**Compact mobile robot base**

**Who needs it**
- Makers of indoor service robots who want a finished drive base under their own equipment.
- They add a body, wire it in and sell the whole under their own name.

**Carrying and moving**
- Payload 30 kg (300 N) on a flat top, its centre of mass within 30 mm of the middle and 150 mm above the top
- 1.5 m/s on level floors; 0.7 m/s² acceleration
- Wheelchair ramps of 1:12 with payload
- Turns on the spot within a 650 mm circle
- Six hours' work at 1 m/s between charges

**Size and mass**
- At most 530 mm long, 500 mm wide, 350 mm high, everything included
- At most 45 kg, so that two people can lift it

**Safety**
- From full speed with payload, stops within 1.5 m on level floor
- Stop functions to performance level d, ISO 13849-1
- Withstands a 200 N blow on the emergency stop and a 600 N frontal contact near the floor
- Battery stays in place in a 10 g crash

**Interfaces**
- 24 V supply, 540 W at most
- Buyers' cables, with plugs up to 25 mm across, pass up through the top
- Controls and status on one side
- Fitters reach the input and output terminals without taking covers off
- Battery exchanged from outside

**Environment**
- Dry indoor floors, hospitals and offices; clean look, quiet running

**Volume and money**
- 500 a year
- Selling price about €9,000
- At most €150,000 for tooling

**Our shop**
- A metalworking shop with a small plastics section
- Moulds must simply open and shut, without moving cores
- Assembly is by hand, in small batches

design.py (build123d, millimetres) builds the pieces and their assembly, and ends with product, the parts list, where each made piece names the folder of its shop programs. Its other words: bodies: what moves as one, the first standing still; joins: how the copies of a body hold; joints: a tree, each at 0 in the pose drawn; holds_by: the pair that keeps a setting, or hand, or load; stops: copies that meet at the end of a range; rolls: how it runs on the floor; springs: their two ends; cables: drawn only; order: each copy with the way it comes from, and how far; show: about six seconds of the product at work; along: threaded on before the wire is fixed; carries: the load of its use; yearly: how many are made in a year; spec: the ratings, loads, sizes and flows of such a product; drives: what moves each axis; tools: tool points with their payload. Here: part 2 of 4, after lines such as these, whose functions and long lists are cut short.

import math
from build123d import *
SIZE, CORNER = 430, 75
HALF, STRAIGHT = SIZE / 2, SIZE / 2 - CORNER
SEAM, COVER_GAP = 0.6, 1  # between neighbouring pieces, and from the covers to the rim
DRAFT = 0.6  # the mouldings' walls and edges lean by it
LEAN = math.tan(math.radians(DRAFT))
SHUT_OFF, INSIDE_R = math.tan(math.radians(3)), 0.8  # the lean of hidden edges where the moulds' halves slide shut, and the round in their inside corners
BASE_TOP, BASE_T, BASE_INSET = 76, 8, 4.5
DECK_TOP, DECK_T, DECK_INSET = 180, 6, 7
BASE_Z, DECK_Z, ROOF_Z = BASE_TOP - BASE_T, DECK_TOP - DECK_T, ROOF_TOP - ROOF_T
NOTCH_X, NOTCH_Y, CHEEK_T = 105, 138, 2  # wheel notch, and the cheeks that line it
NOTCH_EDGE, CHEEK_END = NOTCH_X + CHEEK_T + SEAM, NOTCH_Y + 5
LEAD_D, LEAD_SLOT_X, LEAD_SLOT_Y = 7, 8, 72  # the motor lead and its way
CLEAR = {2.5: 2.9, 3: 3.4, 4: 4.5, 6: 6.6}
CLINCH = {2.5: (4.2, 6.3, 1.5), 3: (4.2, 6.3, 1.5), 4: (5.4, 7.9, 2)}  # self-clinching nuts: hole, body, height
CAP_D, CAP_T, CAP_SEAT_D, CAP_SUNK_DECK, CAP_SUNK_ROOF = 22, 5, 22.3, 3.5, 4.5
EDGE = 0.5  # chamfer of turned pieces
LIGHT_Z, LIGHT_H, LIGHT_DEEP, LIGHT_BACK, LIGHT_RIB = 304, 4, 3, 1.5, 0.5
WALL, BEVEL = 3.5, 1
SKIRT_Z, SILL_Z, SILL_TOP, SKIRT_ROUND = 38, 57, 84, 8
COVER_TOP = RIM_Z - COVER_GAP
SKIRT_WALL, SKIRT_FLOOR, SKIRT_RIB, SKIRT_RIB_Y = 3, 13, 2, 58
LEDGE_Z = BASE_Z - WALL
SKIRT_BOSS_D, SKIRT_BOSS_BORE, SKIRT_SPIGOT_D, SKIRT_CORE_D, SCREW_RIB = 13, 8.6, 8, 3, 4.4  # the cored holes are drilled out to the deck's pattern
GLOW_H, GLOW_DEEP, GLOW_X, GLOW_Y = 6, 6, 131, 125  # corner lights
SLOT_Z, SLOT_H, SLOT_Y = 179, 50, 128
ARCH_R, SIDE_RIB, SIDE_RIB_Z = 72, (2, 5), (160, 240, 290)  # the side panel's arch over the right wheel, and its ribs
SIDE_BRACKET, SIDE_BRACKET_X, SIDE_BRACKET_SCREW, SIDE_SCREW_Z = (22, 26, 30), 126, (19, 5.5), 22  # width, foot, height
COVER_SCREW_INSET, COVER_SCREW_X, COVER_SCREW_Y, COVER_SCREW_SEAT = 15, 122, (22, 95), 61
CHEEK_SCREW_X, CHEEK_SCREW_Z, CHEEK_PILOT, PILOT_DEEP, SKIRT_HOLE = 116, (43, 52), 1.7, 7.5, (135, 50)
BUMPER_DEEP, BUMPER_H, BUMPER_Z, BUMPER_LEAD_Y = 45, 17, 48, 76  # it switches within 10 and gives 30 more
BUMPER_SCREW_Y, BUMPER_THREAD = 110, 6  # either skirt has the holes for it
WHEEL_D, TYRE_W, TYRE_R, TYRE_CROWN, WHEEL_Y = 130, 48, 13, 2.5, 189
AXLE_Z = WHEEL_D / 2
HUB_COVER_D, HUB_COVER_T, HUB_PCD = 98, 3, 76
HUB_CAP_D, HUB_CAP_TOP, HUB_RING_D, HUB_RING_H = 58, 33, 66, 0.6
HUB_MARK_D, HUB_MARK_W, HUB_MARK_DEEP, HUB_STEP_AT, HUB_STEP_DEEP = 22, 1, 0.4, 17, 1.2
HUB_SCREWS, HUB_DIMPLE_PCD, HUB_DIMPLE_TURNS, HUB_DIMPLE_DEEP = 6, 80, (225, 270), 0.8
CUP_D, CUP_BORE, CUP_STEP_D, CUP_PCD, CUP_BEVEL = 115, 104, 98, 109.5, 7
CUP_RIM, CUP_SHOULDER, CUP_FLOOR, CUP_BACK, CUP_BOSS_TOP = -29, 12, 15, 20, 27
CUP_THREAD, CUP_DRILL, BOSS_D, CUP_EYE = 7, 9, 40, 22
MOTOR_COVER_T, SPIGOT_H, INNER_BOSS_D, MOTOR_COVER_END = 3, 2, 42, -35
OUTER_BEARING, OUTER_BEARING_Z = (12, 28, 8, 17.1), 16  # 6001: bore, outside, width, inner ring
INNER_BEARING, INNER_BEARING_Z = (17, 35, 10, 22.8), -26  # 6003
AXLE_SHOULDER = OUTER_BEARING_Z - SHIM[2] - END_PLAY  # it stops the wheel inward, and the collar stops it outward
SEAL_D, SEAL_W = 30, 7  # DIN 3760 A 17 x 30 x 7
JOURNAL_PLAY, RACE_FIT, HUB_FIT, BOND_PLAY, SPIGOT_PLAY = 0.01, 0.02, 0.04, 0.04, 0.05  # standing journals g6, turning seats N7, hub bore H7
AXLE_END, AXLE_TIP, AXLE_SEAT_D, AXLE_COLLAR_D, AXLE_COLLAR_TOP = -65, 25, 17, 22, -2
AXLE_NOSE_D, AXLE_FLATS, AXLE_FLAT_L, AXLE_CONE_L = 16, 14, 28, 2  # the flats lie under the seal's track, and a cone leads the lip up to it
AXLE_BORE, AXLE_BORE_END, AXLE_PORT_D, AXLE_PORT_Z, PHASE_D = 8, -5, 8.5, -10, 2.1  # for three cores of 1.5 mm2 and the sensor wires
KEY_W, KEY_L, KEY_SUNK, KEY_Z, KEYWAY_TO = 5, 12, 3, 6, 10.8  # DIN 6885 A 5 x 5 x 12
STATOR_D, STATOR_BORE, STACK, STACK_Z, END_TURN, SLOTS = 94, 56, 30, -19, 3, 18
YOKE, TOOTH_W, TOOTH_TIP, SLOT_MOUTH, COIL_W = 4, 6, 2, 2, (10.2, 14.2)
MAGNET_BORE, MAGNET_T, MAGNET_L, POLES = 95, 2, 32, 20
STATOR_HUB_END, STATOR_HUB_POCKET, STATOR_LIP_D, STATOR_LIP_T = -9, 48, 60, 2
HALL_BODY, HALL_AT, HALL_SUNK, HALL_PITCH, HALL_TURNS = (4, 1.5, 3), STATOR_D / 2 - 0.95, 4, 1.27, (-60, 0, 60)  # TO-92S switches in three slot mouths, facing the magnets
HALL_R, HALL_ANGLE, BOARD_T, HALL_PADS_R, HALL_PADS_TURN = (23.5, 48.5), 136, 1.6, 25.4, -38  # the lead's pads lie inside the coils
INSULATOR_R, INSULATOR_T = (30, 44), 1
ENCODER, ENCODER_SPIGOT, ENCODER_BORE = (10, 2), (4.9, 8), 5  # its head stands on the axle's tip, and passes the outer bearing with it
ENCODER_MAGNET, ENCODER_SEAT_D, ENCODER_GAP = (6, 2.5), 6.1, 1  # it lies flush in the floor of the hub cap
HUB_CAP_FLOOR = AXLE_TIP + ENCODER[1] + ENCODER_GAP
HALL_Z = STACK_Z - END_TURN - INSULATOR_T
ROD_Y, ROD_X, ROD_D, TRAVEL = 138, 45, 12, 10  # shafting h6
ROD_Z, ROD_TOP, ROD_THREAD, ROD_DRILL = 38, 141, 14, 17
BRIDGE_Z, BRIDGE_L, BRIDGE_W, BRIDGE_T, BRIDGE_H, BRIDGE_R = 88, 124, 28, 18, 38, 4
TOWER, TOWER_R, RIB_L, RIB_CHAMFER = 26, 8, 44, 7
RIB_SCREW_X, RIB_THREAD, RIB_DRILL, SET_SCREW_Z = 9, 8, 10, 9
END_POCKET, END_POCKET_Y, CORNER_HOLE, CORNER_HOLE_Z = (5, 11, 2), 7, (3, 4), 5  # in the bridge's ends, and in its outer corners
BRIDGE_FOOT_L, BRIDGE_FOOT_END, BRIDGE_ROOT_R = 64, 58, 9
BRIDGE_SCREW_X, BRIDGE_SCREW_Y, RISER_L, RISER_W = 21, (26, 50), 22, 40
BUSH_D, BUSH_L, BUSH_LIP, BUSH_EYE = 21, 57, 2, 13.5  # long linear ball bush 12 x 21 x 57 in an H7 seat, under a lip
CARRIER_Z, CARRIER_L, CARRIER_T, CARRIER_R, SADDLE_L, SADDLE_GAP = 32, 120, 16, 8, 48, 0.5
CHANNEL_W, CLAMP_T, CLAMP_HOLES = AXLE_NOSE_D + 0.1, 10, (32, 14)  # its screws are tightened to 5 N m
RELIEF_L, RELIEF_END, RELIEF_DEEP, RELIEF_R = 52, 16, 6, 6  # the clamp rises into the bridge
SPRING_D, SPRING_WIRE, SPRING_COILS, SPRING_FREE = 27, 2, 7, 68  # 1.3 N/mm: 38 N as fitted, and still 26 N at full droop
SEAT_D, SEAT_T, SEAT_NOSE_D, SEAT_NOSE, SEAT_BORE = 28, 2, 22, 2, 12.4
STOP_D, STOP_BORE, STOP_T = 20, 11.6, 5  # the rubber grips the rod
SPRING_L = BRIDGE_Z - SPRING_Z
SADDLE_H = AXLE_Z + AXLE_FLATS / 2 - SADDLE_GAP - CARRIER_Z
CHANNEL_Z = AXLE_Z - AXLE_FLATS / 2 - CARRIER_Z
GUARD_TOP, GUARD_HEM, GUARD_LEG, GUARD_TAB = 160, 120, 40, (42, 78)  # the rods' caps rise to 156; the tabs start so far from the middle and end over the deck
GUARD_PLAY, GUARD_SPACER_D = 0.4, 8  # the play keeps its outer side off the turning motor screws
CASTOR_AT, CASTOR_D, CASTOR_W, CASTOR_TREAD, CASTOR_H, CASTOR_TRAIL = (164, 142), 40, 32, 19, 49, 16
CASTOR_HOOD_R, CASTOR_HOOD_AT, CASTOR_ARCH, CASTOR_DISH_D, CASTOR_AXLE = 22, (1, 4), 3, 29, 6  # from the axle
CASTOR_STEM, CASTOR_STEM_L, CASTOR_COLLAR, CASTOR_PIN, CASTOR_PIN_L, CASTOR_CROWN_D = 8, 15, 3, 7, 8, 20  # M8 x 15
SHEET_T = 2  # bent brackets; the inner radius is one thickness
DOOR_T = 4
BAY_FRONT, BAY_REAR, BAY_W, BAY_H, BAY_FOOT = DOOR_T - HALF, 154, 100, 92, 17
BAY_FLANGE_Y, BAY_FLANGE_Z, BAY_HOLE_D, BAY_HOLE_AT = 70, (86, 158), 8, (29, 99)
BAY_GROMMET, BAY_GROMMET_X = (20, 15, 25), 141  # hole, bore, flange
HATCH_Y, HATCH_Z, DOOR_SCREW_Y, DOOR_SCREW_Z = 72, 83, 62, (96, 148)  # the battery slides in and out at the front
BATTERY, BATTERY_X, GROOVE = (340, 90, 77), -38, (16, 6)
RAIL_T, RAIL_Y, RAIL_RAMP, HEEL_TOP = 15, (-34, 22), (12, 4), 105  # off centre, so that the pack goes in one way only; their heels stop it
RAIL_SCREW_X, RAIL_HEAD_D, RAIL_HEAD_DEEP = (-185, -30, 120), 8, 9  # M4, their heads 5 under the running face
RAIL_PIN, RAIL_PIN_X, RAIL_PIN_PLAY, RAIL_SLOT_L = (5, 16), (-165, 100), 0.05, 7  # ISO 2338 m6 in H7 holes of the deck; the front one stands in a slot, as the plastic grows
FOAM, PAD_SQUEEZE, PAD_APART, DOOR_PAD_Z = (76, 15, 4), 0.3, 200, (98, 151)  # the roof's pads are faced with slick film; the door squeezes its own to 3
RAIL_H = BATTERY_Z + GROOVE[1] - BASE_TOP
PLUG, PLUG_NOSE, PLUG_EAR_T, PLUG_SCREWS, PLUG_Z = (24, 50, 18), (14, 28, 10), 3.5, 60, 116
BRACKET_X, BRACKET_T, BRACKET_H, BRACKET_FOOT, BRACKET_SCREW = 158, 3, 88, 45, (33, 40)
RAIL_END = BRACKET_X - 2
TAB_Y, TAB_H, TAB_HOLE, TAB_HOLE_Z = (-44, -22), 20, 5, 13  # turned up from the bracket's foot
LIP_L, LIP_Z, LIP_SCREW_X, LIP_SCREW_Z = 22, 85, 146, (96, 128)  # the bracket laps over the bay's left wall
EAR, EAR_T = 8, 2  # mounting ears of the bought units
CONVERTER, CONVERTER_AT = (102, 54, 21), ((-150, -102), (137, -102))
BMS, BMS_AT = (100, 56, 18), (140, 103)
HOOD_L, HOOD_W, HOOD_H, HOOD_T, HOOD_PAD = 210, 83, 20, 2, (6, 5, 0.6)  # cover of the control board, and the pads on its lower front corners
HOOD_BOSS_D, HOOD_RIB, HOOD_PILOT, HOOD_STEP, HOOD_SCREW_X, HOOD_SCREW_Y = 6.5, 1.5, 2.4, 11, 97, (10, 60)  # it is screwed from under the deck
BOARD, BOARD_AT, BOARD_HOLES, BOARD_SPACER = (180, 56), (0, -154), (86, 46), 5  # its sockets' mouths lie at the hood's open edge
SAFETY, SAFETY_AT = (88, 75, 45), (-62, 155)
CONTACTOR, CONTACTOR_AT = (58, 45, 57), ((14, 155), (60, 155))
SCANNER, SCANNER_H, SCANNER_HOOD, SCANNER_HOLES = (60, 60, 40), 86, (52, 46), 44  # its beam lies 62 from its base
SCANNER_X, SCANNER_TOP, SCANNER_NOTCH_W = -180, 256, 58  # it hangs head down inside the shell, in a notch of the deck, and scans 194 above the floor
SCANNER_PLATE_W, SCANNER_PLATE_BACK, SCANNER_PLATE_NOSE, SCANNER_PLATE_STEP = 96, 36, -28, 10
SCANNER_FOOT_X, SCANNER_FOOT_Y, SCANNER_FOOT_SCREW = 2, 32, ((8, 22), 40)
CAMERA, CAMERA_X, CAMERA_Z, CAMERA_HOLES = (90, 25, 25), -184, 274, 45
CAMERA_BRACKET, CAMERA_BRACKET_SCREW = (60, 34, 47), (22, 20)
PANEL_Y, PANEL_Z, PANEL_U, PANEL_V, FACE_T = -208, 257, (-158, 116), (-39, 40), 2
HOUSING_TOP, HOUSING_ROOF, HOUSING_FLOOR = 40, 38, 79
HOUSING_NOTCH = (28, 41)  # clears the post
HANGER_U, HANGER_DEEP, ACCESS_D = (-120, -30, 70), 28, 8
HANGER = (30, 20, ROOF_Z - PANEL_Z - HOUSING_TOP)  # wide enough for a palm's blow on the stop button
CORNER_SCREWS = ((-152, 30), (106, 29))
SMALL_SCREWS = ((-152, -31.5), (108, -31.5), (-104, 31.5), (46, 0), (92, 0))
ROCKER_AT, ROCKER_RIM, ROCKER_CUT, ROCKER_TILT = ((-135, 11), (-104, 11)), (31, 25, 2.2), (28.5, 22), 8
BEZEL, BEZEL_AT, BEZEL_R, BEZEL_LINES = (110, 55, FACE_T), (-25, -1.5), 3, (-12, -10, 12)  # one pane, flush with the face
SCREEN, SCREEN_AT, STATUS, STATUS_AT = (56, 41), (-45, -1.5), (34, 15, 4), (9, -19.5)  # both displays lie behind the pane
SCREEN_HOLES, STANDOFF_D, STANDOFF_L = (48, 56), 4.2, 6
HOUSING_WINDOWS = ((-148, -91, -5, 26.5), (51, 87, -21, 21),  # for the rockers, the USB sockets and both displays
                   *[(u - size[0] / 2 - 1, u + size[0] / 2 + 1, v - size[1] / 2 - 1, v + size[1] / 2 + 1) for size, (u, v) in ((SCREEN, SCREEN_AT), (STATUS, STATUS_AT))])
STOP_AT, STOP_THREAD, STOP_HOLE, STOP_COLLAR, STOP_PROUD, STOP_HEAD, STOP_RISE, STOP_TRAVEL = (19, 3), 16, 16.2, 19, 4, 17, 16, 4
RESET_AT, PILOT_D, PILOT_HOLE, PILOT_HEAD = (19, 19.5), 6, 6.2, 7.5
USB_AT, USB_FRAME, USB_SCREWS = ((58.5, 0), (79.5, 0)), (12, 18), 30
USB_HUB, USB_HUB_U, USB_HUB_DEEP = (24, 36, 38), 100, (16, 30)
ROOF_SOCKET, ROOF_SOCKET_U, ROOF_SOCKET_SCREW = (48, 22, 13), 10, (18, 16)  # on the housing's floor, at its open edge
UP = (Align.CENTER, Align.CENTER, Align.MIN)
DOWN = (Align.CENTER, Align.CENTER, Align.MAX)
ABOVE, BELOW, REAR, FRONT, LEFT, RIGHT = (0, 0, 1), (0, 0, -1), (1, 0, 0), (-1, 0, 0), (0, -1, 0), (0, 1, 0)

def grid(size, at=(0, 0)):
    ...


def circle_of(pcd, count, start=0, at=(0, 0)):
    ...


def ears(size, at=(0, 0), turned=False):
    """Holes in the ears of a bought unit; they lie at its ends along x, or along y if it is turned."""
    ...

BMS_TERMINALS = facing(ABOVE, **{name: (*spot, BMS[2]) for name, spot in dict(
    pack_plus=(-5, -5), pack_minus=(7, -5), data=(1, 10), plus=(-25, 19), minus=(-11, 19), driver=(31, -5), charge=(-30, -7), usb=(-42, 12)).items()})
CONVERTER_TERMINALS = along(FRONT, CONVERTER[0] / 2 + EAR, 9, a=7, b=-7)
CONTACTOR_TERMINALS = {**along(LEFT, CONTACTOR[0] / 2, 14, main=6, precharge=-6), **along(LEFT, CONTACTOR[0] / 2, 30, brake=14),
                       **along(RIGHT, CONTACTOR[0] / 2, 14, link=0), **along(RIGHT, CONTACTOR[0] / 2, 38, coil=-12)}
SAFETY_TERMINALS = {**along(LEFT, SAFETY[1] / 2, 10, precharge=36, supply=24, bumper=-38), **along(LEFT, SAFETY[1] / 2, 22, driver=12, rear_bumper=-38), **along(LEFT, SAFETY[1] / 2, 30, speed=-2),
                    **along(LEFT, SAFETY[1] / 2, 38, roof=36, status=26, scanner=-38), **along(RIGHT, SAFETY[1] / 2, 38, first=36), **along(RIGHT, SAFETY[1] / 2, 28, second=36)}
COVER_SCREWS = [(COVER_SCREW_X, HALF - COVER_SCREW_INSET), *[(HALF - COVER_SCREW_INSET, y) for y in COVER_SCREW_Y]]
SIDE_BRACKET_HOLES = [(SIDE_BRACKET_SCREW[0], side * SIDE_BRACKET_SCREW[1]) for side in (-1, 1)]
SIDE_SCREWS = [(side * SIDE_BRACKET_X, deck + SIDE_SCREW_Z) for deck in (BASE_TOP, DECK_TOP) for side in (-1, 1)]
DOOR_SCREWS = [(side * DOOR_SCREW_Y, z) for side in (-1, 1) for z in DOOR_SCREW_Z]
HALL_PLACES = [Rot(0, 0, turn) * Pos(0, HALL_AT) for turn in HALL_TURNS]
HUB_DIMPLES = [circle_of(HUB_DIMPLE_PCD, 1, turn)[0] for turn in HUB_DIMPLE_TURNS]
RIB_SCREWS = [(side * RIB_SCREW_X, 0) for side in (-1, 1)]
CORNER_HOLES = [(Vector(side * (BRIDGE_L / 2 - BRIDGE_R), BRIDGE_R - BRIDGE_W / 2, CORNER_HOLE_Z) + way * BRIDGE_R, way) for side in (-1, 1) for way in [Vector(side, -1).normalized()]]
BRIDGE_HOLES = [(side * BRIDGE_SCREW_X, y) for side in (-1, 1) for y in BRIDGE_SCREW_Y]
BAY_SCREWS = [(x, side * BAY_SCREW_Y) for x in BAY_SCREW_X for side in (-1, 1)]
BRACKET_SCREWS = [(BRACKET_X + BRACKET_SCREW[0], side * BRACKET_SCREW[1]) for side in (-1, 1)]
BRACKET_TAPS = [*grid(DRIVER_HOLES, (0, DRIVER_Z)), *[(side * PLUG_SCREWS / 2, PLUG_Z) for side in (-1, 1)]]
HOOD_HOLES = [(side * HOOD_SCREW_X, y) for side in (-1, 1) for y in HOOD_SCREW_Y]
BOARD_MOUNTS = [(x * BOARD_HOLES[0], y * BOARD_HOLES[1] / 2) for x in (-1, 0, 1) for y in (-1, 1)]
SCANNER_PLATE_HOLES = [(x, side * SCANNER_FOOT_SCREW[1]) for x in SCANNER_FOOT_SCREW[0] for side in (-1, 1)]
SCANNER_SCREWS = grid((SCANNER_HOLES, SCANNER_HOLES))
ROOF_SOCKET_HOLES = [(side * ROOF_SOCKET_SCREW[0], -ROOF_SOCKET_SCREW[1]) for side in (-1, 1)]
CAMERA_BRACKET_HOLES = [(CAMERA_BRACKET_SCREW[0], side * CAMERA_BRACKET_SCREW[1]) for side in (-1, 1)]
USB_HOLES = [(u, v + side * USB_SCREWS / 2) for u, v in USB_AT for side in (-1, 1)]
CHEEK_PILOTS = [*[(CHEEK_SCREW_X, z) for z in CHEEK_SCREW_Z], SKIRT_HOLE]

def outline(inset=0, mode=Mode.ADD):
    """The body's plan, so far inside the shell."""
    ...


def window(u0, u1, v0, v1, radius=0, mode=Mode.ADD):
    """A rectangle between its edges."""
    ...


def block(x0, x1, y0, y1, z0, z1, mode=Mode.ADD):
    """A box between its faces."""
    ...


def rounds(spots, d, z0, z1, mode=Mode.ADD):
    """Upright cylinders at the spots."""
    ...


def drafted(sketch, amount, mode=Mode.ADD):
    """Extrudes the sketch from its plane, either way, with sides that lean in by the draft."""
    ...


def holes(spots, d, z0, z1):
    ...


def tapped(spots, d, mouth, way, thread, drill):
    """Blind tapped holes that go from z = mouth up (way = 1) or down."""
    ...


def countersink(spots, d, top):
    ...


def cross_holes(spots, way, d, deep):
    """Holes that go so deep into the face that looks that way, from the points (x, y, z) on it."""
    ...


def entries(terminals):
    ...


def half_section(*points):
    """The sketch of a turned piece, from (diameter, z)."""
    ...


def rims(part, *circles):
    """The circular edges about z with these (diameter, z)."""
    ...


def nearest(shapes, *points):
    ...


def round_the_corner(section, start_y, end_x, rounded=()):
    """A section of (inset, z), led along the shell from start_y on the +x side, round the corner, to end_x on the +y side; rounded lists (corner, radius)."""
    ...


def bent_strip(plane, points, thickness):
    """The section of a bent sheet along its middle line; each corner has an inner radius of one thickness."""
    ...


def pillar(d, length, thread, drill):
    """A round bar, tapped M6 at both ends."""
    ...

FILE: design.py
def make_side_panel():  # it comes off from outside, for the fuses, the stop circuit and the management board
    with BuildPart() as panel:
        with BuildSketch():
            window(SEAM - STRAIGHT, STRAIGHT - SEAM, SILL_Z + SEAM, COVER_TOP)
            with Locations((0, AXLE_Z + TRAVEL)):
                Circle(ARCH_R, mode=Mode.SUBTRACT)
        extrude(amount=WALL)
        chamfer(panel.faces().sort_by(Axis.Z)[-1].edges(), BEVEL)
        with BuildSketch(mode=Mode.PRIVATE) as ribs:
            with Locations(*[(0, z) for z in SIDE_RIB_Z]):
                SlotOverall(2 * (STRAIGHT - 2 * WALL), SIDE_RIB[0])
        drafted(ribs, -SIDE_RIB[1])
        holes(SIDE_SCREWS, CLEAR[4], 0, WALL)
    return panel.part


def make_side_bracket():
    t, (width, foot, height) = BRACKET_T, SIDE_BRACKET
    with BuildPart() as bracket:
        extrude(bent_strip(Plane.XZ, [(t / 2, height), (t / 2, t / 2), (foot, t / 2)], t), amount=width / 2, both=True)
        holes(SIDE_BRACKET_HOLES, CLEAR[3], 0, t)
        cross_holes([(0, 0, SIDE_SCREW_Z)], FRONT, 4, t)
    return bracket.part


def skirt_section(face):
    """Wall and floor of the skirt, with its face so far inside the shell."""
    lean, floor = (SILL_Z - SKIRT_Z) * LEAN, SKIRT_Z + SKIRT_WALL
    return [(face, SILL_Z), (face + lean, SKIRT_Z), (SKIRT_FLOOR, SKIRT_Z), (SKIRT_FLOOR, floor), (face + SKIRT_WALL + lean, floor), (face + SKIRT_WALL, SILL_Z)]


def beyond_the_tips():
    """The room between the skirt's drafted tips and the middle of the robot."""
    tip = NOTCH_EDGE + CHEEK_T
    with BuildPart() as room:
        with BuildSketch(Plane.XZ):
            Polygon((0, SKIRT_Z), (tip, SKIRT_Z), (tip + (BASE_Z - SKIRT_Z) * SHUT_OFF, BASE_Z), (0, BASE_Z), align=None)
        extrude(amount=SIZE, both=True)
    return room.part


def skirt_moulding():
    """One piece for each end, round both corners: a trough with six hollow bosses, and a square seat for a cheek at each tip."""
    tip, step, floor = NOTCH_EDGE + CHEEK_T, GLOW_X + SEAM, SKIRT_Z + SKIRT_WALL
    with BuildPart() as skirt:
        add(round_the_corner(skirt_section(0), 0, step - SKIRT_WALL, [(1, SKIRT_ROUND), (4, SKIRT_ROUND - SKIRT_WALL)]))
        with BuildSketch(Plane.YZ.offset(tip)):
            Polygon(*[(HALF - inset, z) for inset, z in skirt_section(CHEEK_T)[:2]], (HALF, SKIRT_Z), (HALF, SILL_Z), align=None)
        extrude(amount=step - tip, dir=REAR, mode=Mode.SUBTRACT)
        with BuildSketch(Plane.YZ.offset(tip)):
            Polygon(*[(HALF - inset, z) for inset, z in skirt_section(CHEEK_T)], align=None)
        extrude(amount=step - tip, dir=REAR)
        add(beyond_the_tips(), mode=Mode.SUBTRACT)
        with BuildSketch(Plane.XY.offset(SKIRT_Z)):
            with Locations(*COVER_SCREWS):
                Circle(SKIRT_BOSS_D / 2)
        extrude(amount=LEDGE_Z - SKIRT_Z, taper=DRAFT)
        rounds(COVER_SCREWS, SKIRT_SPIGOT_D, LEDGE_Z, BASE_Z)  # they pass the ledge's forks and bear on the deck
        with BuildSketch(Plane.XY.offset(floor)):  # ribs; the wide one takes the cheek's screws
            window(CHEEK_SCREW_X - SCREW_RIB / 2, CHEEK_SCREW_X + SCREW_RIB / 2, HALF - SKIRT_FLOOR + 1, HALF - CHEEK_T - 1)
            window(step - SKIRT_RIB / 2, step + SKIRT_RIB / 2, HALF - 2 * SKIRT_WALL, HALF - SKIRT_WALL + 0.5)
            for y in (*COVER_SCREW_Y, SKIRT_RIB_Y):
                window(HALF - SKIRT_FLOOR + 1, HALF - SKIRT_WALL + 0.5, y - SKIRT_RIB / 2, y + SKIRT_RIB / 2)
        extrude(amount=SILL_Z - SKIRT_WALL / 2 - floor, taper=DRAFT)
        with BuildSketch(Plane.XY.offset(SKIRT_Z)):
            with Locations(*COVER_SCREWS):
                Circle(SKIRT_BOSS_BORE / 2)
        extrude(amount=COVER_SCREW_SEAT - SKIRT_Z, taper=DRAFT, mode=Mode.SUBTRACT)
        with BuildSketch(Plane.XY.offset(COVER_SCREW_SEAT)):
            with Locations(*COVER_SCREWS):
                Circle(SKIRT_CORE_D / 2)
        extrude(amount=BASE_Z - COVER_SCREW_SEAT, taper=DRAFT, mode=Mode.SUBTRACT)
        mirror(about=Plane.XZ)
    return skirt.part


def make_skirt():
    with BuildPart() as skirt:
        add(skirt_moulding())
        for side in (-1, 1):
            holes([(x, side * y) for x, y in COVER_SCREWS], CLEAR[4], COVER_SCREW_SEAT, BASE_Z)
            cross_holes([(x, side * HALF, z) for x, z in CHEEK_PILOTS], (0, side, 0), CHEEK_PILOT, PILOT_DEEP)
            cross_holes([(HALF, side * BUMPER_SCREW_Y, BUMPER_Z)], REAR, CLEAR[3], 2 * SKIRT_WALL)
    return skirt.part


def make_arch_cheek_a():
    x, y = NOTCH_X + CHEEK_T / 2, HALF - CHEEK_T / 2
    with BuildPart() as cheek:
        extrude(bent_strip(Plane.XY.offset(SKIRT_Z), [(x, CHEEK_END), (x, y), (GLOW_X, y)], CHEEK_T), amount=SILL_Z - SEAM - SKIRT_Z, dir=(0, 0, 1))
        block(NOTCH_X, NOTCH_X + CHEEK_T, CHEEK_END, HALF - 2 * WALL, SKIRT_Z, BASE_TOP)  # the deck's edge backs it
        with BuildSketch(Plane.XZ.offset(-HALF)):
            with Locations(*[(CHEEK_SCREW_X, z) for z in CHEEK_SCREW_Z]):
                Circle(1.25)
        extrude(amount=CHEEK_T, mode=Mode.SUBTRACT)
    return cheek.part


def make_arch_cheek_b():
    with BuildPart() as cheek:
        add(mirror(make_arch_cheek_a(), about=Plane.XZ, mode=Mode.PRIVATE))
    return cheek.part


def make_roof_light():  # one length laid round the rim, drawn as a closed ring
    with BuildPart() as strip:
        with BuildSketch():
            outline()
            outline(LIGHT_DEEP, Mode.SUBTRACT)
        extrude(amount=LIGHT_H)
        with BuildSketch(Plane.XY.offset(-LIGHT_RIB)):  # ribs that grip in the groove
            outline(LIGHT_DEEP / 3)
            outline(2 * LIGHT_DEEP / 3, Mode.SUBTRACT)
        extrude(amount=LIGHT_H + 2 * LIGHT_RIB)
    return strip.part


def make_corner_light():
    with BuildPart() as strip:
        add(round_the_corner([(0, -GLOW_H / 2), (GLOW_DEEP, -GLOW_H / 2), (GLOW_DEEP, GLOW_H / 2), (0, GLOW_H / 2)], GLOW_Y + SEAM, GLOW_X + SEAM))
    return strip.part


# Hub motor

def make_tyre():
    """A crowned tread with round shoulders; its outer wall reaches in over the cup, to the hub cover."""
    lip, side, shoulder, cup = HUB_COVER_D / 2 + 0.2, TYRE_W / 2, WHEEL_D / 2 - TYRE_CROWN, CUP_D / 2
    with BuildPart() as tyre:
        with BuildSketch(Plane.XZ) as section:
            with BuildLine():
                Polyline((shoulder, side), (lip, side), (lip, -side), (shoulder, -side))
                ThreePointArc((shoulder, -side), (WHEEL_D / 2, 0), (shoulder, side))
            make_face()
            fillet(nearest(section.vertices(), (shoulder, side), (shoulder, -side)), TYRE_R)
            fillet(nearest(section.vertices(), (lip, side)), 1.5)
            Polygon((0, -TYRE_W), (cup, -TYRE_W), (cup, CUP_BACK - CUP_BEVEL), (cup - CUP_BEVEL, CUP_BACK), (0, CUP_BACK), align=None, mode=Mode.SUBTRACT)
        revolve(axis=Axis.Z)
    return tyre.part


def make_rotor_cup():
    seat, depth = OUTER_BEARING[1] - RACE_FIT, OUTER_BEARING_Z + OUTER_BEARING[2]
    with BuildPart() as cup:
        revolve(half_section((CUP_BORE, CUP_RIM), (CUP_D, CUP_RIM), (CUP_D, CUP_BACK - CUP_BEVEL), (CUP_D - 2 * CUP_BEVEL, CUP_BACK), (BOSS_D, CUP_BACK), (BOSS_D, CUP_BOSS_TOP),
                             (CUP_EYE, CUP_BOSS_TOP), (CUP_EYE, depth), (seat, depth), (seat, CUP_FLOOR), (CUP_STEP_D, CUP_FLOOR), (CUP_STEP_D, CUP_SHOULDER), (CUP_BORE, CUP_SHOULDER)), Axis.Z)
        chamfer(rims(cup, (CUP_BORE, CUP_RIM), (CUP_D, CUP_RIM), (BOSS_D, CUP_BOSS_TOP), (seat, CUP_FLOOR)), EDGE)
        tapped(circle_of(CUP_PCD, HUB_SCREWS, 30), 2.5, CUP_RIM, 1, CUP_THREAD, CUP_DRILL)
        holes(circle_of(HUB_PCD, HUB_SCREWS), 2.5, CUP_FLOOR, CUP_BACK)
    return cup.part


def make_motor_cover():
    seat, top = INNER_BEARING[1] - RACE_FIT, INNER_BEARING_Z + INNER_BEARING[2]
    back, spigot, rim = CUP_RIM - MOTOR_COVER_T, CUP_BORE - SPIGOT_PLAY, CUP_D
    with BuildPart() as cover:
        revolve(half_section((SEAL_D, MOTOR_COVER_END), (BOSS_D, MOTOR_COVER_END), (BOSS_D, back), (rim, back), (rim, CUP_RIM), (spigot, CUP_RIM), (spigot, CUP_RIM + SPIGOT_H),
                             (INNER_BOSS_D, CUP_RIM + SPIGOT_H), (INNER_BOSS_D, top), (seat, top), (seat, INNER_BEARING_Z), (SEAL_D, INNER_BEARING_Z)), Axis.Z)
        chamfer(rims(cover, (SEAL_D, MOTOR_COVER_END), (BOSS_D, MOTOR_COVER_END), (rim, back), (spigot, CUP_RIM + SPIGOT_H), (seat, top)), EDGE)
        holes(circle_of(CUP_PCD, HUB_SCREWS, 30), CLEAR[2.5], back, CUP_RIM)
    return cover.part


def make_hub_cover():
    face, bore = CUP_BACK + HUB_COVER_T, BOSS_D + 2 * SPIGOT_PLAY
    with BuildPart() as cover:
        revolve(half_section((bore, CUP_BACK), (HUB_COVER_D, CUP_BACK), (HUB_COVER_D, face), (HUB_RING_D, face), (HUB_RING_D, face + HUB_RING_H), (HUB_CAP_D, face + HUB_RING_H),
                             (HUB_CAP_D, HUB_CAP_TOP), (0, HUB_CAP_TOP), (0, HUB_CAP_FLOOR), (bore, HUB_CAP_FLOOR)), Axis.Z)
        holes([(0, 0)], ENCODER_SEAT_D, HUB_CAP_FLOOR, HUB_CAP_FLOOR + ENCODER_MAGNET[1])
        chamfer(rims(cover, (bore, CUP_BACK), (HUB_COVER_D, face), (HUB_CAP_D, HUB_CAP_TOP)), EDGE)
        holes(circle_of(HUB_PCD, HUB_SCREWS), CLEAR[2.5], CUP_BACK, face)
        holes(HUB_DIMPLES, CLEAR[2.5], face - HUB_DIMPLE_DEEP, face)
        block(-HUB_CAP_D, HUB_CAP_D, -HUB_CAP_D, -HUB_STEP_AT, HUB_CAP_TOP - HUB_STEP_DEEP, HUB_CAP_TOP, Mode.SUBTRACT)
        with BuildSketch(Plane.XY.offset(HUB_CAP_TOP)):
            Circle((HUB_MARK_D + HUB_MARK_W) / 2)
            Circle((HUB_MARK_D - HUB_MARK_W) / 2, mode=Mode.SUBTRACT)
        extrude(amount=-HUB_MARK_DEEP, mode=Mode.SUBTRACT)
    return cover.part


def make_axle():
    inner, outer, seat = INNER_BEARING[0] - JOURNAL_PLAY, OUTER_BEARING[0] - JOURNAL_PLAY, AXLE_SEAT_D + HUB_FIT
    cone, collar, shoulder = AXLE_END + AXLE_FLAT_L, INNER_BEARING_Z + INNER_BEARING[2], AXLE_SHOULDER
    with BuildPart() as axle:
        revolve(half_section((AXLE_BORE, AXLE_END), (AXLE_NOSE_D, AXLE_END), (AXLE_NOSE_D, cone), (inner, cone + AXLE_CONE_L), (inner, collar), (AXLE_COLLAR_D, collar),
                             (AXLE_COLLAR_D, AXLE_COLLAR_TOP), (seat, AXLE_COLLAR_TOP), (seat, shoulder), (outer, shoulder), (outer, AXLE_TIP), (ENCODER_BORE, AXLE_TIP),
                             (ENCODER_BORE, AXLE_BORE_END + EDGE), (AXLE_BORE, AXLE_BORE_END)), Axis.Z)
        chamfer(rims(axle, (AXLE_NOSE_D, AXLE_END), (seat, shoulder), (outer, AXLE_TIP)), EDGE)
        for side in (-1, 1):
            block(-inner, inner, side * AXLE_FLATS / 2, side * inner, AXLE_END, cone, Mode.SUBTRACT)
        with BuildSketch(Plane.XZ.offset(KEY_SUNK - AXLE_SEAT_D / 2)):
            with Locations((0, KEY_Z)):
                SlotOverall(KEY_L, KEY_W, rotation=90)
        extrude(amount=-KEY_W, mode=Mode.SUBTRACT)
        with BuildSketch(Plane.XZ):  # the cores leave the bore here
            with Locations((0, AXLE_PORT_Z)):
                Circle(AXLE_PORT_D / 2)
        extrude(amount=AXLE_COLLAR_D, mode=Mode.SUBTRACT)
    return axle.part


def make_stator_hub():
    seat, lip = STATOR_BORE - BOND_PLAY, STACK_Z + STACK
    with BuildPart() as hub:
        revolve(half_section((STATOR_HUB_POCKET, STATOR_HUB_END), (seat, STATOR_HUB_END), (seat, lip), (STATOR_LIP_D, lip), (STATOR_LIP_D, lip + STATOR_LIP_T),
                             (AXLE_SEAT_D, lip + STATOR_LIP_T), (AXLE_SEAT_D, AXLE_COLLAR_TOP), (STATOR_HUB_POCKET, AXLE_COLLAR_TOP)), Axis.Z)
        chamfer(rims(hub, (seat, STATOR_HUB_END), (AXLE_SEAT_D, AXLE_COLLAR_TOP)), EDGE)
        block(0, KEYWAY_TO, -KEY_W / 2, KEY_W / 2, AXLE_COLLAR_TOP, lip + STATOR_LIP_T, Mode.SUBTRACT)
    return hub.part


def sector(radii, thickness):
    with BuildPart() as plate:
        with BuildSketch(Plane.XZ.rotated((0, 0, 90 - HALL_ANGLE / 2))):
            window(*radii, 0, thickness)
        revolve(axis=Axis.Z, revolution_arc=HALL_ANGLE)
    return plate.part


def make_hall_board():  # the legs of its switches clock it to the teeth
    with BuildPart() as board:
        add(sector(HALL_R, BOARD_T))
        with Locations(*HALL_PLACES), GridLocations(HALL_PITCH, 0, 3, 1):
            Cylinder(0.75 / 2, BOARD_T, align=UP, mode=Mode.SUBTRACT)
    return board.part


def make_hall_insulator():  # between the coils and the board
    with BuildPart() as sheet:
        add(sector(INSULATOR_R, INSULATOR_T))
    return sheet.part


def make_hall_switch():  # its origin lies on the board's back
    tip = HALL_Z - STACK_Z - HALL_SUNK
    with BuildPart() as switch:
        with Locations((0, 0, tip)):
            Box(*HALL_BODY, align=UP)
        rounds([(k * HALL_PITCH, 0) for k in (-1, 0, 1)], 0.6, tip + HALL_BODY[2], BOARD_T + 0.8)
    return switch.part


def make_stator_stack():
    with BuildPart() as stack:
        with BuildSketch(Plane.XY.offset(STACK_Z)):
            Circle(STATOR_D / 2)
            Circle(STATOR_D / 2 - TOOTH_TIP, mode=Mode.SUBTRACT)
            with PolarLocations(STATOR_D / 2, SLOTS, 180 / SLOTS):  # slot mouths
                Rectangle(3 * TOOTH_TIP, SLOT_MOUTH, mode=Mode.SUBTRACT)
            with PolarLocations((STATOR_D + STATOR_BORE) / 4, SLOTS):  # teeth
                Rectangle((STATOR_D - STATOR_BORE) / 2 - TOOTH_TIP, TOOTH_W)
            Circle(STATOR_BORE / 2 + YOKE)
            Circle(STATOR_BORE / 2, mode=Mode.SUBTRACT)
        extrude(amount=STACK)
        with Locations(*[Pos(0, 0, STACK_Z) * Rot(0, 0, 180) * place * Pos(0, HALL_BODY[1] / 2) for place in HALL_PLACES]):  # notches for the Hall switches
            Box(HALL_BODY[0] + 0.1, 2 * HALL_BODY[1], HALL_SUNK, align=UP, mode=Mode.SUBTRACT)
    return stack.part


def make_stator_winding():
    root, tip = STATOR_BORE / 2 + YOKE + 0.3, STATOR_D / 2 - TOOTH_TIP - 0.8
    with BuildPart() as winding:
        with BuildSketch(Plane.XY.offset(STACK_Z - END_TURN)):
            with PolarLocations(0, SLOTS):
                Polygon((root, -COIL_W[0] / 2), (tip, -COIL_W[1] / 2), (tip, COIL_W[1] / 2), (root, COIL_W[0] / 2), align=None)
        extrude(amount=STACK + 2 * END_TURN)
        with PolarLocations(STATOR_D / 2, SLOTS), Locations((0, 0, STACK_Z)):
            Box(STATOR_D - STATOR_BORE, TOOTH_W, STACK, align=UP, mode=Mode.SUBTRACT)
        revolve(half_section((2 * root - 3, STACK_Z - END_TURN), (2 * root + 3, STACK_Z - END_TURN), (2 * root + 3, STACK_Z - 1), (2 * root - 3, STACK_Z - 1)), Axis.Z)  # links between the coils
    return winding.part


def make_magnet_ring():
    with BuildPart() as ring:
        with BuildSketch(Plane.XY.offset(CUP_SHOULDER - MAGNET_L)):
            Circle((CUP_BORE - BOND_PLAY) / 2)
            Circle(MAGNET_BORE / 2, mode=Mode.SUBTRACT)
            with PolarLocations(MAGNET_BORE / 2, POLES):  # gaps between the magnets
                Rectangle(2 * MAGNET_T, 1, mode=Mode.SUBTRACT)
        extrude(amount=MAGNET_L)
    return ring.part


def make_encoder():
    with BuildPart() as head:
        Cylinder(ENCODER[0] / 2, ENCODER[1], align=UP)
        Cylinder(ENCODER_SPIGOT[0] / 2, ENCODER_SPIGOT[1], align=DOWN)
    return head.part


def make_encoder_magnet():
    with BuildPart() as magnet:
        Cylinder(ENCODER_MAGNET[0] / 2, ENCODER_MAGNET[1], align=UP)
    return magnet.part


def make_shaft_seal():
    d, h = INNER_BEARING[0], SEAL_D - INNER_BEARING[0]
    case = [(0.93, 0), (1, 0.1), (1, 0.9), (0.93, 1), (0.74, 1), (0.74, 0.28), (0.38, 0.28), (0.42, 0.9), (0.28, 0.95), (0, 0.72), (0.26, 0.28), (0.28, 0)]
    with BuildPart() as seal:
        revolve(half_section(*[(d + a * h, b * SEAL_W) for a, b in case]), Axis.Z)
    return seal.part


def make_lead_sleeve():  # shuts the axle's bore and grips the lead
    with BuildPart() as sleeve:
        revolve(half_section((LEAD_D, -4), (LEAD_D + 2, -4), (LEAD_D + 4, 0), (AXLE_BORE + 0.3, 0), (AXLE_BORE + 0.3, 8), (LEAD_D, 8)), Axis.Z)
    return sleeve.part


def make_key():
    with BuildPart() as key:
        with BuildSketch(Plane.XZ):
            SlotOverall(KEY_L, KEY_W, rotation=90)
        extrude(amount=-KEY_W)
    return key.part


# Suspension

def make_guide_bridge():
    with BuildPart() as bridge:
        with BuildSketch() as plan:
            RectangleRounded(BRIDGE_L, BRIDGE_W, BRIDGE_R)
            window(-BRIDGE_FOOT_L / 2, BRIDGE_FOOT_L / 2, 0, BRIDGE_FOOT_END, BRIDGE_R)
            fillet(nearest(plan.vertices(), *[(side * BRIDGE_FOOT_L / 2, BRIDGE_W / 2) for side in (-1, 1)]), BRIDGE_ROOT_R)
        extrude(amount=BRIDGE_T)
        with BuildSketch(Plane.XY.offset(BRIDGE_T)):
            with Locations((-ROD_X, 0), (ROD_X, 0)):
                RectangleRounded(TOWER, TOWER, TOWER_R)
            Rectangle(RIB_L, TOWER)
        extrude(amount=BRIDGE_H - BRIDGE_T)
        chamfer(nearest(bridge.edges().filter_by(Axis.Y), (-RIB_L / 2, 0, BRIDGE_H), (RIB_L / 2, 0, BRIDGE_H)), RIB_CHAMFER)
        holes([(-ROD_X, 0), (ROD_X, 0)], BUSH_D, 0, BRIDGE_H - BUSH_LIP)
        chamfer([e for e in bridge.edges().filter_by(GeomType.CIRCLE) if e.is_closed and e.center().Z < 1], EDGE)
        holes([(-ROD_X, 0), (ROD_X, 0)], BUSH_EYE, 0, BRIDGE_H)
        for side in (-1, 1):  # for the bushes' set screws
            cross_holes([(side * BRIDGE_L / 2, 0, SET_SCREW_Z)], (side, 0, 0), 6, BRIDGE_L / 2 - ROD_X)
        for side in (-1, 1):
            with BuildSketch(Plane.YZ.offset(side * BRIDGE_L / 2)):
                with Locations((END_POCKET_Y, SET_SCREW_Z)):
                    SlotOverall(END_POCKET[1], END_POCKET[0], rotation=90)
            extrude(amount=-side * END_POCKET[2], mode=Mode.SUBTRACT)
        for spot, way in CORNER_HOLES:
            cross_holes([spot], way, *CORNER_HOLE)
        tapped(RIB_SCREWS, 4, BRIDGE_H, -1, RIB_THREAD, RIB_DRILL)
        holes(BRIDGE_HOLES, CLEAR[6], 0, BRIDGE_T)
        with BuildSketch():
            window(-RELIEF_L / 2, RELIEF_L / 2, -BRIDGE_W, RELIEF_END, RELIEF_R)
        extrude(amount=RELIEF_DEEP, mode=Mode.SUBTRACT)
    return bridge.part


def make_riser():
    apart = BRIDGE_SCREW_Y[1] - BRIDGE_SCREW_Y[0]
    with BuildPart() as riser:
        with BuildSketch():
            RectangleRounded(RISER_L, RISER_W, BRIDGE_R)
        extrude(amount=BRIDGE_Z - BASE_TOP)
        holes([(0, -apart / 2), (0, apart / 2)], CLEAR[6], 0, BRIDGE_Z - BASE_TOP)
    return riser.part


def make_guide_rod():
    return pillar(ROD_D, ROD_TOP - ROD_Z, ROD_THREAD, ROD_DRILL)


def make_wheel_carrier():
    rods = [(-ROD_X, 0), (ROD_X, 0)]
    with BuildPart() as carrier:
        with BuildSketch():
            RectangleRounded(CARRIER_L, BRIDGE_W, CARRIER_R)
        extrude(amount=CARRIER_T)
        Box(SADDLE_L, BRIDGE_W, SADDLE_H, align=UP)
        block(-CHANNEL_W / 2, CHANNEL_W / 2, -BRIDGE_W, BRIDGE_W, CHANNEL_Z, SADDLE_H, Mode.SUBTRACT)
        holes(rods, ROD_D, ROD_Z - CARRIER_Z, CARRIER_T)
        chamfer([e for e in carrier.edges().filter_by(GeomType.CIRCLE) if e.is_closed and abs(e.center().Z - CARRIER_T) < 0.01], EDGE)
        holes(rods + grid(CLAMP_HOLES), CLEAR[6], 0, SADDLE_H)
    return carrier.part

def make_axle_clamp():
    with BuildPart() as clamp:
        with BuildSketch():
            RectangleRounded(SADDLE_L, BRIDGE_W, 3)
        extrude(amount=CLAMP_T)
        holes(grid(CLAMP_HOLES), 6, 0, CLAMP_T)
    return clamp.part


def make_spring():
    return tube(SPRING_D, SPRING_D - 2 * SPRING_WIRE, SPRING_L)


def make_spring_seat():
    top = SEAT_T + SEAT_NOSE
    with BuildPart() as seat:
        revolve(half_section((SEAT_BORE, 0), (SEAT_D, 0), (SEAT_D, SEAT_T), (SEAT_NOSE_D, SEAT_T), (SEAT_NOSE_D, top), (SEAT_BORE, top)), Axis.Z)
        chamfer(rims(seat, (SEAT_NOSE_D, top)), EDGE)
    return seat.part


def make_stop_ring():
    return tube(STOP_D, STOP_BORE, STOP_T)


def make_droop_pad():
    return tube(CAP_D, BUSH_EYE, STOP_T)


def make_guard_spacer():
    return tube(GUARD_SPACER_D, CLEAR[4], GUARD_TOP - SHEET_T - BRIDGE_Z - BRIDGE_H)


def make_suspension_guard():
    """A folded hood over the rods' ends; its legs and tabs shut off the springs."""
    t, (tab, low) = SHEET_T, GUARD_TAB
    end, lid = BRIDGE_L / 2 + SEAM + t / 2, GUARD_TOP - t / 2
    outer, inner = TOWER / 2 + GUARD_PLAY + t / 2, BRIDGE_W / 2 + SEAM + t / 2
    with BuildPart() as guard:
        extrude(bent_strip(Plane.XZ, [(-end, GUARD_LEG), (-end, lid), (end, lid), (end, GUARD_LEG)], t), amount=outer - 2 * t, both=True)
        extrude(bent_strip(Plane.YZ, [(-outer, GUARD_HEM), (-outer, lid), (inner, lid), (inner, low)], t), amount=end - 2 * t, both=True)
        block(-tab, tab, inner - t, inner + t, low - t, GUARD_HEM, Mode.SUBTRACT)  # room for the bridge's foot
        holes(RIB_SCREWS, CLEAR[4], GUARD_TOP - t, GUARD_TOP)
    return guard.part


def make_guide_bush():
    with BuildPart() as bush:
        Cylinder(BUSH_D / 2, BUSH_L, align=UP)
        chamfer(bush.edges().filter_by(GeomType.CIRCLE), 0.4)
        holes([(0, 0)], ROD_D + 0.04, 0, BUSH_L)
        for z in (5.5, BUSH_L - 6.8):  # ring grooves
            holes([(0, 0)], BUSH_D, z, z + 1.3)
            add(tube(BUSH_D - 1, ROD_D + 0.04, 1.3).translate((0, 0, z)))
    return bush.part


def make_set_screw():  # its nylon tip is drawn as one with it
    with BuildPart() as part:
        revolve(half_section((0, 0), (3, 0), (3, 1.6), (4.8, 1.6), (6, 2.2), (6, 5.4), (4.8, 6), (0, 6)), Axis.Z)
        with BuildSketch(Plane.XY.offset(6)):
            RegularPolygon(3 / 2, 6, major_radius=False)
        extrude(amount=-2, mode=Mode.SUBTRACT)
    return part.part


# Sheet metal

def make_battery_bay():
    half, t = BAY_W / 2 - SHEET_T / 2, SHEET_T
    foot, top = BAY_W / 2 + BAY_FOOT, BAY_H - t / 2
    start = BAY_FRONT + 2 * t + 2
    with BuildPart() as bay:
        hat = [(-foot, t / 2), (-half, t / 2), (-half, top), (half, top), (half, t / 2), (foot, t / 2)]
        extrude(bent_strip(Plane.YZ.offset(start), hat, t), amount=BAY_REAR - start, dir=REAR)
        for side in (-1, 1):  # flanges for the door; their bends lead the pack in
            flange = [(start + t, side * half), (BAY_FRONT + t / 2, side * half), (BAY_FRONT + t / 2, side * BAY_FLANGE_Y)]
            extrude(bent_strip(Plane.XY.offset(BAY_FLANGE_Z[0] - BASE_TOP), flange, t), amount=BAY_FLANGE_Z[1] - BAY_FLANGE_Z[0], dir=ABOVE)
        holes(BAY_SCREWS, CLEAR[4], 0, t)
        cross_holes([(BAY_FRONT, y, z - BASE_TOP) for y, z in DOOR_SCREWS], FRONT, CLINCH[4][0], t)
        cross_holes([(LIP_SCREW_X, -BAY_W / 2, z - BASE_TOP) for z in LIP_SCREW_Z], LEFT, CLINCH[3][0], t)
        cross_holes([(BAY_HOLE_AT[0], -BAY_W / 2, BAY_HOLE_AT[1] - BASE_TOP)], LEFT, BAY_HOLE_D, t)
        cross_holes([(BAY_GROMMET_X, BAY_W / 2, PLUG_Z - BASE_TOP)], RIGHT, BAY_GROMMET[0], t)
    return bay.part


def make_battery_door():  # it holds the pack in a crash
    with BuildPart() as door:
        with BuildSketch():
            window(SEAM - HATCH_Y, HATCH_Y - SEAM, HATCH_Z + SEAM, SLOT_Z, 3)
        extrude(amount=DOOR_T)
        holes(DOOR_SCREWS, CLEAR[4], 0, DOOR_T)
    return door.part


def make_battery_pad():
    with BuildPart() as pad:
        with BuildSketch():
            RectangleRounded(FOAM[0], FOAM[1], 3)
        extrude(amount=FOAM[2])
    return pad.part


def make_battery_rail():
    nose, heel, pin = BAY_FRONT + 3 * SHEET_T, BATTERY_X + BATTERY[0] / 2, RAIL_PIN[0] + RAIL_PIN_PLAY
    screws = [(x, 0) for x in RAIL_SCREW_X]
    with BuildPart() as rail:
        with BuildSketch(Plane.XZ):
            Polygon((nose, 0), (RAIL_END, 0), (RAIL_END, HEEL_TOP - BASE_TOP), (heel, HEEL_TOP - BASE_TOP), (heel, RAIL_H), (nose + RAIL_RAMP[0], RAIL_H),
                    (nose, RAIL_H - RAIL_RAMP[1]), align=None)
        extrude(amount=RAIL_T / 2, both=True)
        holes(screws, CLEAR[4], 0, RAIL_H)
        holes(screws, RAIL_HEAD_D, RAIL_H - RAIL_HEAD_DEEP, RAIL_H)
        holes([(RAIL_PIN_X[1], 0)], pin, 0, RAIL_H)  # this pin takes the pack's knock on the heel
        with BuildSketch():
            with Locations((RAIL_PIN_X[0], 0)):
                SlotOverall(RAIL_SLOT_L, pin)
        extrude(amount=RAIL_H, mode=Mode.SUBTRACT)
    return rail.part


def make_driver_bracket():
    t = BRACKET_T
    start, lip = t + 1 - BAY_W / 2, -BAY_W / 2 - t / 2
    with BuildPart() as bracket:
        extrude(bent_strip(Plane.XZ.offset(-start), [(t / 2, BRACKET_H), (t / 2, t / 2), (BRACKET_FOOT, t / 2)], t), amount=BAY_W / 2 - start, dir=RIGHT)
        extrude(bent_strip(Plane.XY.offset(LIP_Z - BASE_TOP), [(t / 2, start + t), (t / 2, lip), (t - LIP_L, lip)], t), amount=BASE_TOP + BRACKET_H - LIP_Z, dir=ABOVE)
        block(BRACKET_FOOT - 2 * t - 1, BRACKET_FOOT, start, TAB_Y[1] + t, 0, t, Mode.SUBTRACT)
        tab = [(BRACKET_FOOT - 3 * t, t / 2), (BRACKET_FOOT - t / 2, t / 2), (BRACKET_FOOT - t / 2, TAB_H)]
        extrude(bent_strip(Plane.XZ.offset(-TAB_Y[0]), tab, t), amount=TAB_Y[1] - TAB_Y[0], dir=RIGHT)
        cross_holes([(BRACKET_FOOT, sum(TAB_Y) / 2, TAB_HOLE_Z)], REAR, TAB_HOLE, t)
        holes([(x - BRACKET_X, y) for x, y in BRACKET_SCREWS], CLEAR[4], 0, t)
        cross_holes([(LIP_SCREW_X - BRACKET_X, lip - t / 2, z - BASE_TOP) for z in LIP_SCREW_Z], LEFT, CLEAR[3], t)
        cross_holes([(0, y, z - BASE_TOP) for y, z in BRACKET_TAPS], FRONT, 3, t)
    return bracket.part


def behind_the_hood():
    with BuildPart() as room:
        with BuildSketch(Plane.YZ):
            Polygon((HOOD_W, 0), (2 * HOOD_W, 0), (2 * HOOD_W, 2 * HOOD_H), (HOOD_W - 2 * HOOD_H * SHUT_OFF, 2 * HOOD_H), align=None)
        extrude(amount=HOOD_L, both=True)
    return room.part


def make_board_hood():
    """A box that is open below, and at the back for the leads."""
    (pad_w, pad_h, pad_t), inside = HOOD_PAD, HOOD_H - HOOD_T
    with BuildPart() as hood:
        with BuildSketch():
            window(-HOOD_L / 2, HOOD_L / 2, 0, HOOD_W + 2, 1)
        extrude(amount=HOOD_H, taper=DRAFT)
        chamfer(hood.edges().group_by(Axis.Z)[-1], EDGE)
        with BuildSketch():
            for side in (-1, 1):
                window(side * (HOOD_L / 2 - 1 - pad_w), side * (HOOD_L / 2 - 1), -pad_t, 1)
        extrude(amount=pad_h, taper=DRAFT)
        with BuildPart(mode=Mode.SUBTRACT) as hollow:
            with BuildSketch():
                window(HOOD_T - HOOD_L / 2, HOOD_L / 2 - HOOD_T, HOOD_T, 2 * HOOD_W, 2 * INSIDE_R)
            extrude(amount=inside, taper=DRAFT)
            fillet(hollow.edges().group_by(Axis.Z)[-1], INSIDE_R)
        add(behind_the_hood(), mode=Mode.SUBTRACT)
        with BuildSketch(Plane.XY.offset(inside), mode=Mode.PRIVATE) as bosses:
            with Locations(*HOOD_HOLES):
                Circle(HOOD_BOSS_D / 2)
        drafted(bosses, -inside)
        with BuildSketch(Plane.XY.offset(inside), mode=Mode.PRIVATE) as ribs:  # they tie the bosses to the walls
            for x, y in HOOD_HOLES:
                window(x, math.copysign(HOOD_L - HOOD_T, x) / 2, y - HOOD_RIB / 2, y + HOOD_RIB / 2)
        drafted(ribs, -inside)
        with BuildSketch():
            with Locations(*HOOD_HOLES):
                Circle(HOOD_PILOT / 2)
        extrude(amount=inside, taper=DRAFT, mode=Mode.SUBTRACT)
        with BuildSketch():  # the step keeps the core pins stiff
            with Locations(*HOOD_HOLES):
                Circle(CLEAR[3] / 2)
        extrude(amount=HOOD_STEP, taper=DRAFT, mode=Mode.SUBTRACT)
    return hood.part


def make_control_board():
    with BuildPart() as board:
        Box(*BOARD, BOARD_T, align=UP)
        holes(BOARD_MOUNTS, 3.2, 0, BOARD_T)
    return board.part


def make_scanner_plate():  # it stands on two feet beside the scanner and reaches over it
    t, under = BRACKET_T, SCANNER_TOP - DECK_TOP
    back = SCANNER_PLATE_BACK - t / 2
    with BuildPart() as plate:
        extrude(bent_strip(Plane.XZ, [(SCANNER_FOOT_X, t / 2), (back, t / 2), (back, under + t / 2), (SCANNER_PLATE_NOSE, under + t / 2)], t), amount=SCANNER_PLATE_W / 2, both=True)
        block(SCANNER_FOOT_X, SCANNER_PLATE_BACK, -SCANNER_FOOT_Y, SCANNER_FOOT_Y, 0, SCANNER_PLATE_STEP, Mode.SUBTRACT)
        for side in (-1, 1):  # the driver reaches the feet past the arm
            block(SCANNER_PLATE_NOSE, SCANNER_PLATE_BACK, side * SCANNER[1] / 2, side * SCANNER_PLATE_W, under + t - SCANNER_PLATE_STEP, under + t, Mode.SUBTRACT)
        holes(SCANNER_PLATE_HOLES, CLEAR[3], 0, t)
        holes(SCANNER_SCREWS, CLEAR[3], under, under + t)
        countersink(SCANNER_SCREWS, 3, under + t)
    return plate.part


def make_camera_bracket():
    t, (width, leg, drop) = SHEET_T, CAMERA_BRACKET
    with BuildPart() as bracket:
        extrude(bent_strip(Plane.XZ, [(t / 2, -drop), (t / 2, -t / 2), (leg, -t / 2)], t), amount=width / 2, both=True)
        holes(CAMERA_BRACKET_HOLES, CLEAR[3], -t, 0)
        with BuildSketch(Plane.YZ):
            with Locations(*[(side * CAMERA_HOLES / 2, CAMERA_Z - ROOF_Z) for side in (-1, 1)]):
                Circle(CLEAR[3] / 2)
        extrude(amount=t, mode=Mode.SUBTRACT)
    return bracket.part


def make_panel_housing():
    t, (left, right) = SHEET_T, PANEL_U
    floor, roof = PANEL_V[0] + t / 2, HOUSING_TOP - t / 2
    with BuildPart() as housing:
        channel = [(floor, -HOUSING_FLOOR), (floor, -t / 2), (roof, -t / 2), (roof, -HOUSING_ROOF)]
        extrude(bent_strip(Plane.YZ.offset(left), channel, t), amount=right - left, dir=(1, 0, 0))
        block(left, left + HOUSING_NOTCH[0], PANEL_V[0], 0, -HOUSING_FLOOR, HOUSING_NOTCH[1] - HOUSING_FLOOR, Mode.SUBTRACT)
        with BuildSketch():
            for edges in HOUSING_WINDOWS:
                window(*edges, 2)
        extrude(amount=-t, mode=Mode.SUBTRACT)
        holes([STOP_AT], STOP_HOLE, -t, 0)
        holes([RESET_AT], PILOT_HOLE, -t, 0)
        holes(CORNER_SCREWS + SMALL_SCREWS, CLINCH[3][0], -t, 0)
        holes(grid(SCREEN_HOLES, SCREEN_AT), STANDOFF_D, -t, 0)
        with BuildSketch(Plane.XZ):
            with Locations(*[(u, -HANGER_DEEP) for u in HANGER_U], *[(USB_HUB_U, -deep) for deep in USB_HUB_DEEP]):
                Circle(CLEAR[3] / 2)
        extrude(amount=-HOUSING_TOP, mode=Mode.SUBTRACT)
        with BuildSketch(Plane.XZ):  # the driver reaches the hanger screws through the floor
            with Locations(*[(u, -HANGER_DEEP) for u in HANGER_U]):
                Circle(ACCESS_D / 2)
            with Locations(*[(ROOF_SOCKET_U + u, -HOUSING_FLOOR - deep) for u, deep in ROOF_SOCKET_HOLES]):
                Circle(CLEAR[3] / 2)
        extrude(amount=-PANEL_V[0], mode=Mode.SUBTRACT)
    return housing.part


def make_hanger_block():
    with BuildPart() as hanger:
        with BuildSketch():
            RectangleRounded(HANGER[0], HANGER[1], 3)
        extrude(amount=HANGER[2])
        holes([(0, 0)], CLEAR[3], 0, HANGER[2])
    return hanger.part


def make_panel_face():
    with BuildPart() as face:
        with BuildSketch():
            window(*PANEL_U, *PANEL_V, 3)
            with Locations(*ROCKER_AT):
                Rectangle(ROCKER_CUT[1], ROCKER_CUT[0] + 0.2, mode=Mode.SUBTRACT)
            with Locations(*USB_AT):
                Rectangle(USB_FRAME[0] + 0.4, USB_FRAME[1] + 0.4, mode=Mode.SUBTRACT)
            with Locations(BEZEL_AT):
                RectangleRounded(BEZEL[0] + SEAM, BEZEL[1] + SEAM, BEZEL_R + SEAM / 2, mode=Mode.SUBTRACT)
        extrude(amount=-FACE_T)
        holes(CORNER_SCREWS, CLEAR[3], -FACE_T, 0)
        holes([*SMALL_SCREWS, *USB_HOLES], CLEAR[2.5], -FACE_T, 0)
    return face.part


def make_bezel():
    """One smoked pane over both displays; the buttons pass it and bear on the housing."""
    with BuildPart() as pane:
        with BuildSketch():
            with Locations(BEZEL_AT):
                RectangleRounded(BEZEL[0], BEZEL[1], BEZEL_R)
        extrude(amount=BEZEL[2])
        holes([STOP_AT], STOP_COLLAR + SEAM, 0, BEZEL[2])
        holes([RESET_AT], PILOT_HEAD + SEAM, 0, BEZEL[2])
    return pane.part


# Bought units

def make_castor_stem():
    with BuildPart() as stem:
        Cylinder(CASTOR_STEM / 2, CASTOR_STEM_L, align=UP)
        chamfer(rims(stem, (CASTOR_STEM, CASTOR_STEM_L)), 1)
        with BuildSketch():
            RegularPolygon(13 / 2, 6, major_radius=False)
        extrude(amount=-CASTOR_COLLAR)
        Cylinder(CASTOR_PIN / 2, CASTOR_COLLAR + CASTOR_PIN_L, align=DOWN)
    return stem.part


def make_castor_hood():
    """Two dished cheeks, the arch that joins them over the wheel, and the crown that turns on the stem's pin."""
    axle, top, gap = CASTOR_D / 2 - CASTOR_H, -CASTOR_COLLAR - 0.2, CASTOR_TREAD + 1.5
    hub = Plane((CASTOR_TRAIL, 0, axle), x_dir=REAR, z_dir=LEFT)
    with BuildPart() as hood:
        with BuildSketch(hub):
            with Locations(CASTOR_HOOD_AT):
                Circle(CASTOR_HOOD_R)
        extrude(amount=CASTOR_W / 2, both=True)
        chamfer(hood.edges().filter_by(GeomType.CIRCLE), 1.5)
        rounds([(0, 0)], CASTOR_CROWN_D, top - CASTOR_PIN_L - 6, top)
        with BuildSketch(hub):  # room for the wheel
            Circle(CASTOR_D / 2 + 1)
        extrude(amount=gap / 2, both=True, mode=Mode.SUBTRACT)
        with BuildSketch(Plane.YZ):
            window(-gap / 2, gap / 2, -CASTOR_H, axle + CASTOR_ARCH, 3)
        extrude(amount=2 * CASTOR_D, both=True, mode=Mode.SUBTRACT)
        block(-CASTOR_D, CASTOR_TRAIL, -gap / 2, gap / 2, axle - CASTOR_ARCH, top - CASTOR_PIN_L - 6, Mode.SUBTRACT)
        with Locations(*[hub.location * turn * Pos(0, 0, CASTOR_W / 2) for turn in (Rot(0, 0, 0), Rot(0, 180, 0))]):
            with Locations((0, CASTOR_HOOD_AT[1] / 2)):
                Cone(CASTOR_DISH_D / 2 - 2, CASTOR_DISH_D / 2, 2, align=DOWN, mode=Mode.SUBTRACT)
            with Locations((0, 0, -2)):  # heads of the axle
                Cone(5.5, 4.5, 2, align=UP)
            Cylinder(1.5, 0.8, align=DOWN, mode=Mode.SUBTRACT)
        with Locations(hub.location):
            Cylinder(CASTOR_AXLE / 2, gap)
        holes([(0, 0)], CASTOR_PIN + 0.2, top - CASTOR_PIN_L, 0)
    return hood.part


def make_castor_wheel():
    with BuildPart() as wheel:
        Cylinder(CASTOR_D / 2, CASTOR_TREAD)
        fillet(wheel.edges().filter_by(GeomType.CIRCLE), 2)
        Cylinder(CASTOR_AXLE, CASTOR_TREAD + 1)
        Cylinder(CASTOR_AXLE / 2 + 0.1, CASTOR_W, mode=Mode.SUBTRACT)
    return wheel.part


def cased(size, radius=2, turned=False):
    """A unit's case on a base plate with ears at both ends; its length lies along x, or along y if it is turned."""
    with BuildPart() as case:
        with BuildSketch():
            RectangleRounded(size[0], size[1], radius, rotation=90 * turned)
        extrude(amount=size[2])
        with BuildSketch():
            RectangleRounded(size[0] + 2 * EAR, size[1] - 6, 2, rotation=90 * turned)
        extrude(amount=EAR_T)
        holes(ears(size, turned=turned), CLEAR[3], 0, EAR_T)
    return case.part


def make_converter():
    end = CONVERTER[0] / 2
    with BuildPart() as unit:
        add(cased(CONVERTER, 1))
        block(end, end + EAR, -15, 15, 0, 15)  # cover of the trimmer
        block(-end, -end - EAR, -15, 15, 0, 15)  # terminals, toward the middle of the robot
        rounds(grid((CONVERTER[0] - 8, CONVERTER[1] - 8)), 3.5, CONVERTER[2], CONVERTER[2] + 0.8)  # screws of the lid
        entries(CONVERTER_TERMINALS)
    return unit.part


def make_management_board():
    with BuildPart() as unit:
        add(cased(BMS))
        with Locations((28, 18, BMS[2])), GridLocations(5, 0, 6, 1):  # fins over the shunt and the charge diode
            Box(2.5, 20, 6, mode=Mode.SUBTRACT)
        entries(BMS_TERMINALS)
    return unit.part


def make_safety_controller():
    with BuildPart() as unit:
        add(cased(SAFETY))
        entries(SAFETY_TERMINALS)
    return unit.part


def make_contactor():
    with BuildPart() as unit:
        add(cased(CONTACTOR, turned=True))
        entries(CONTACTOR_TERMINALS)
    return unit.part
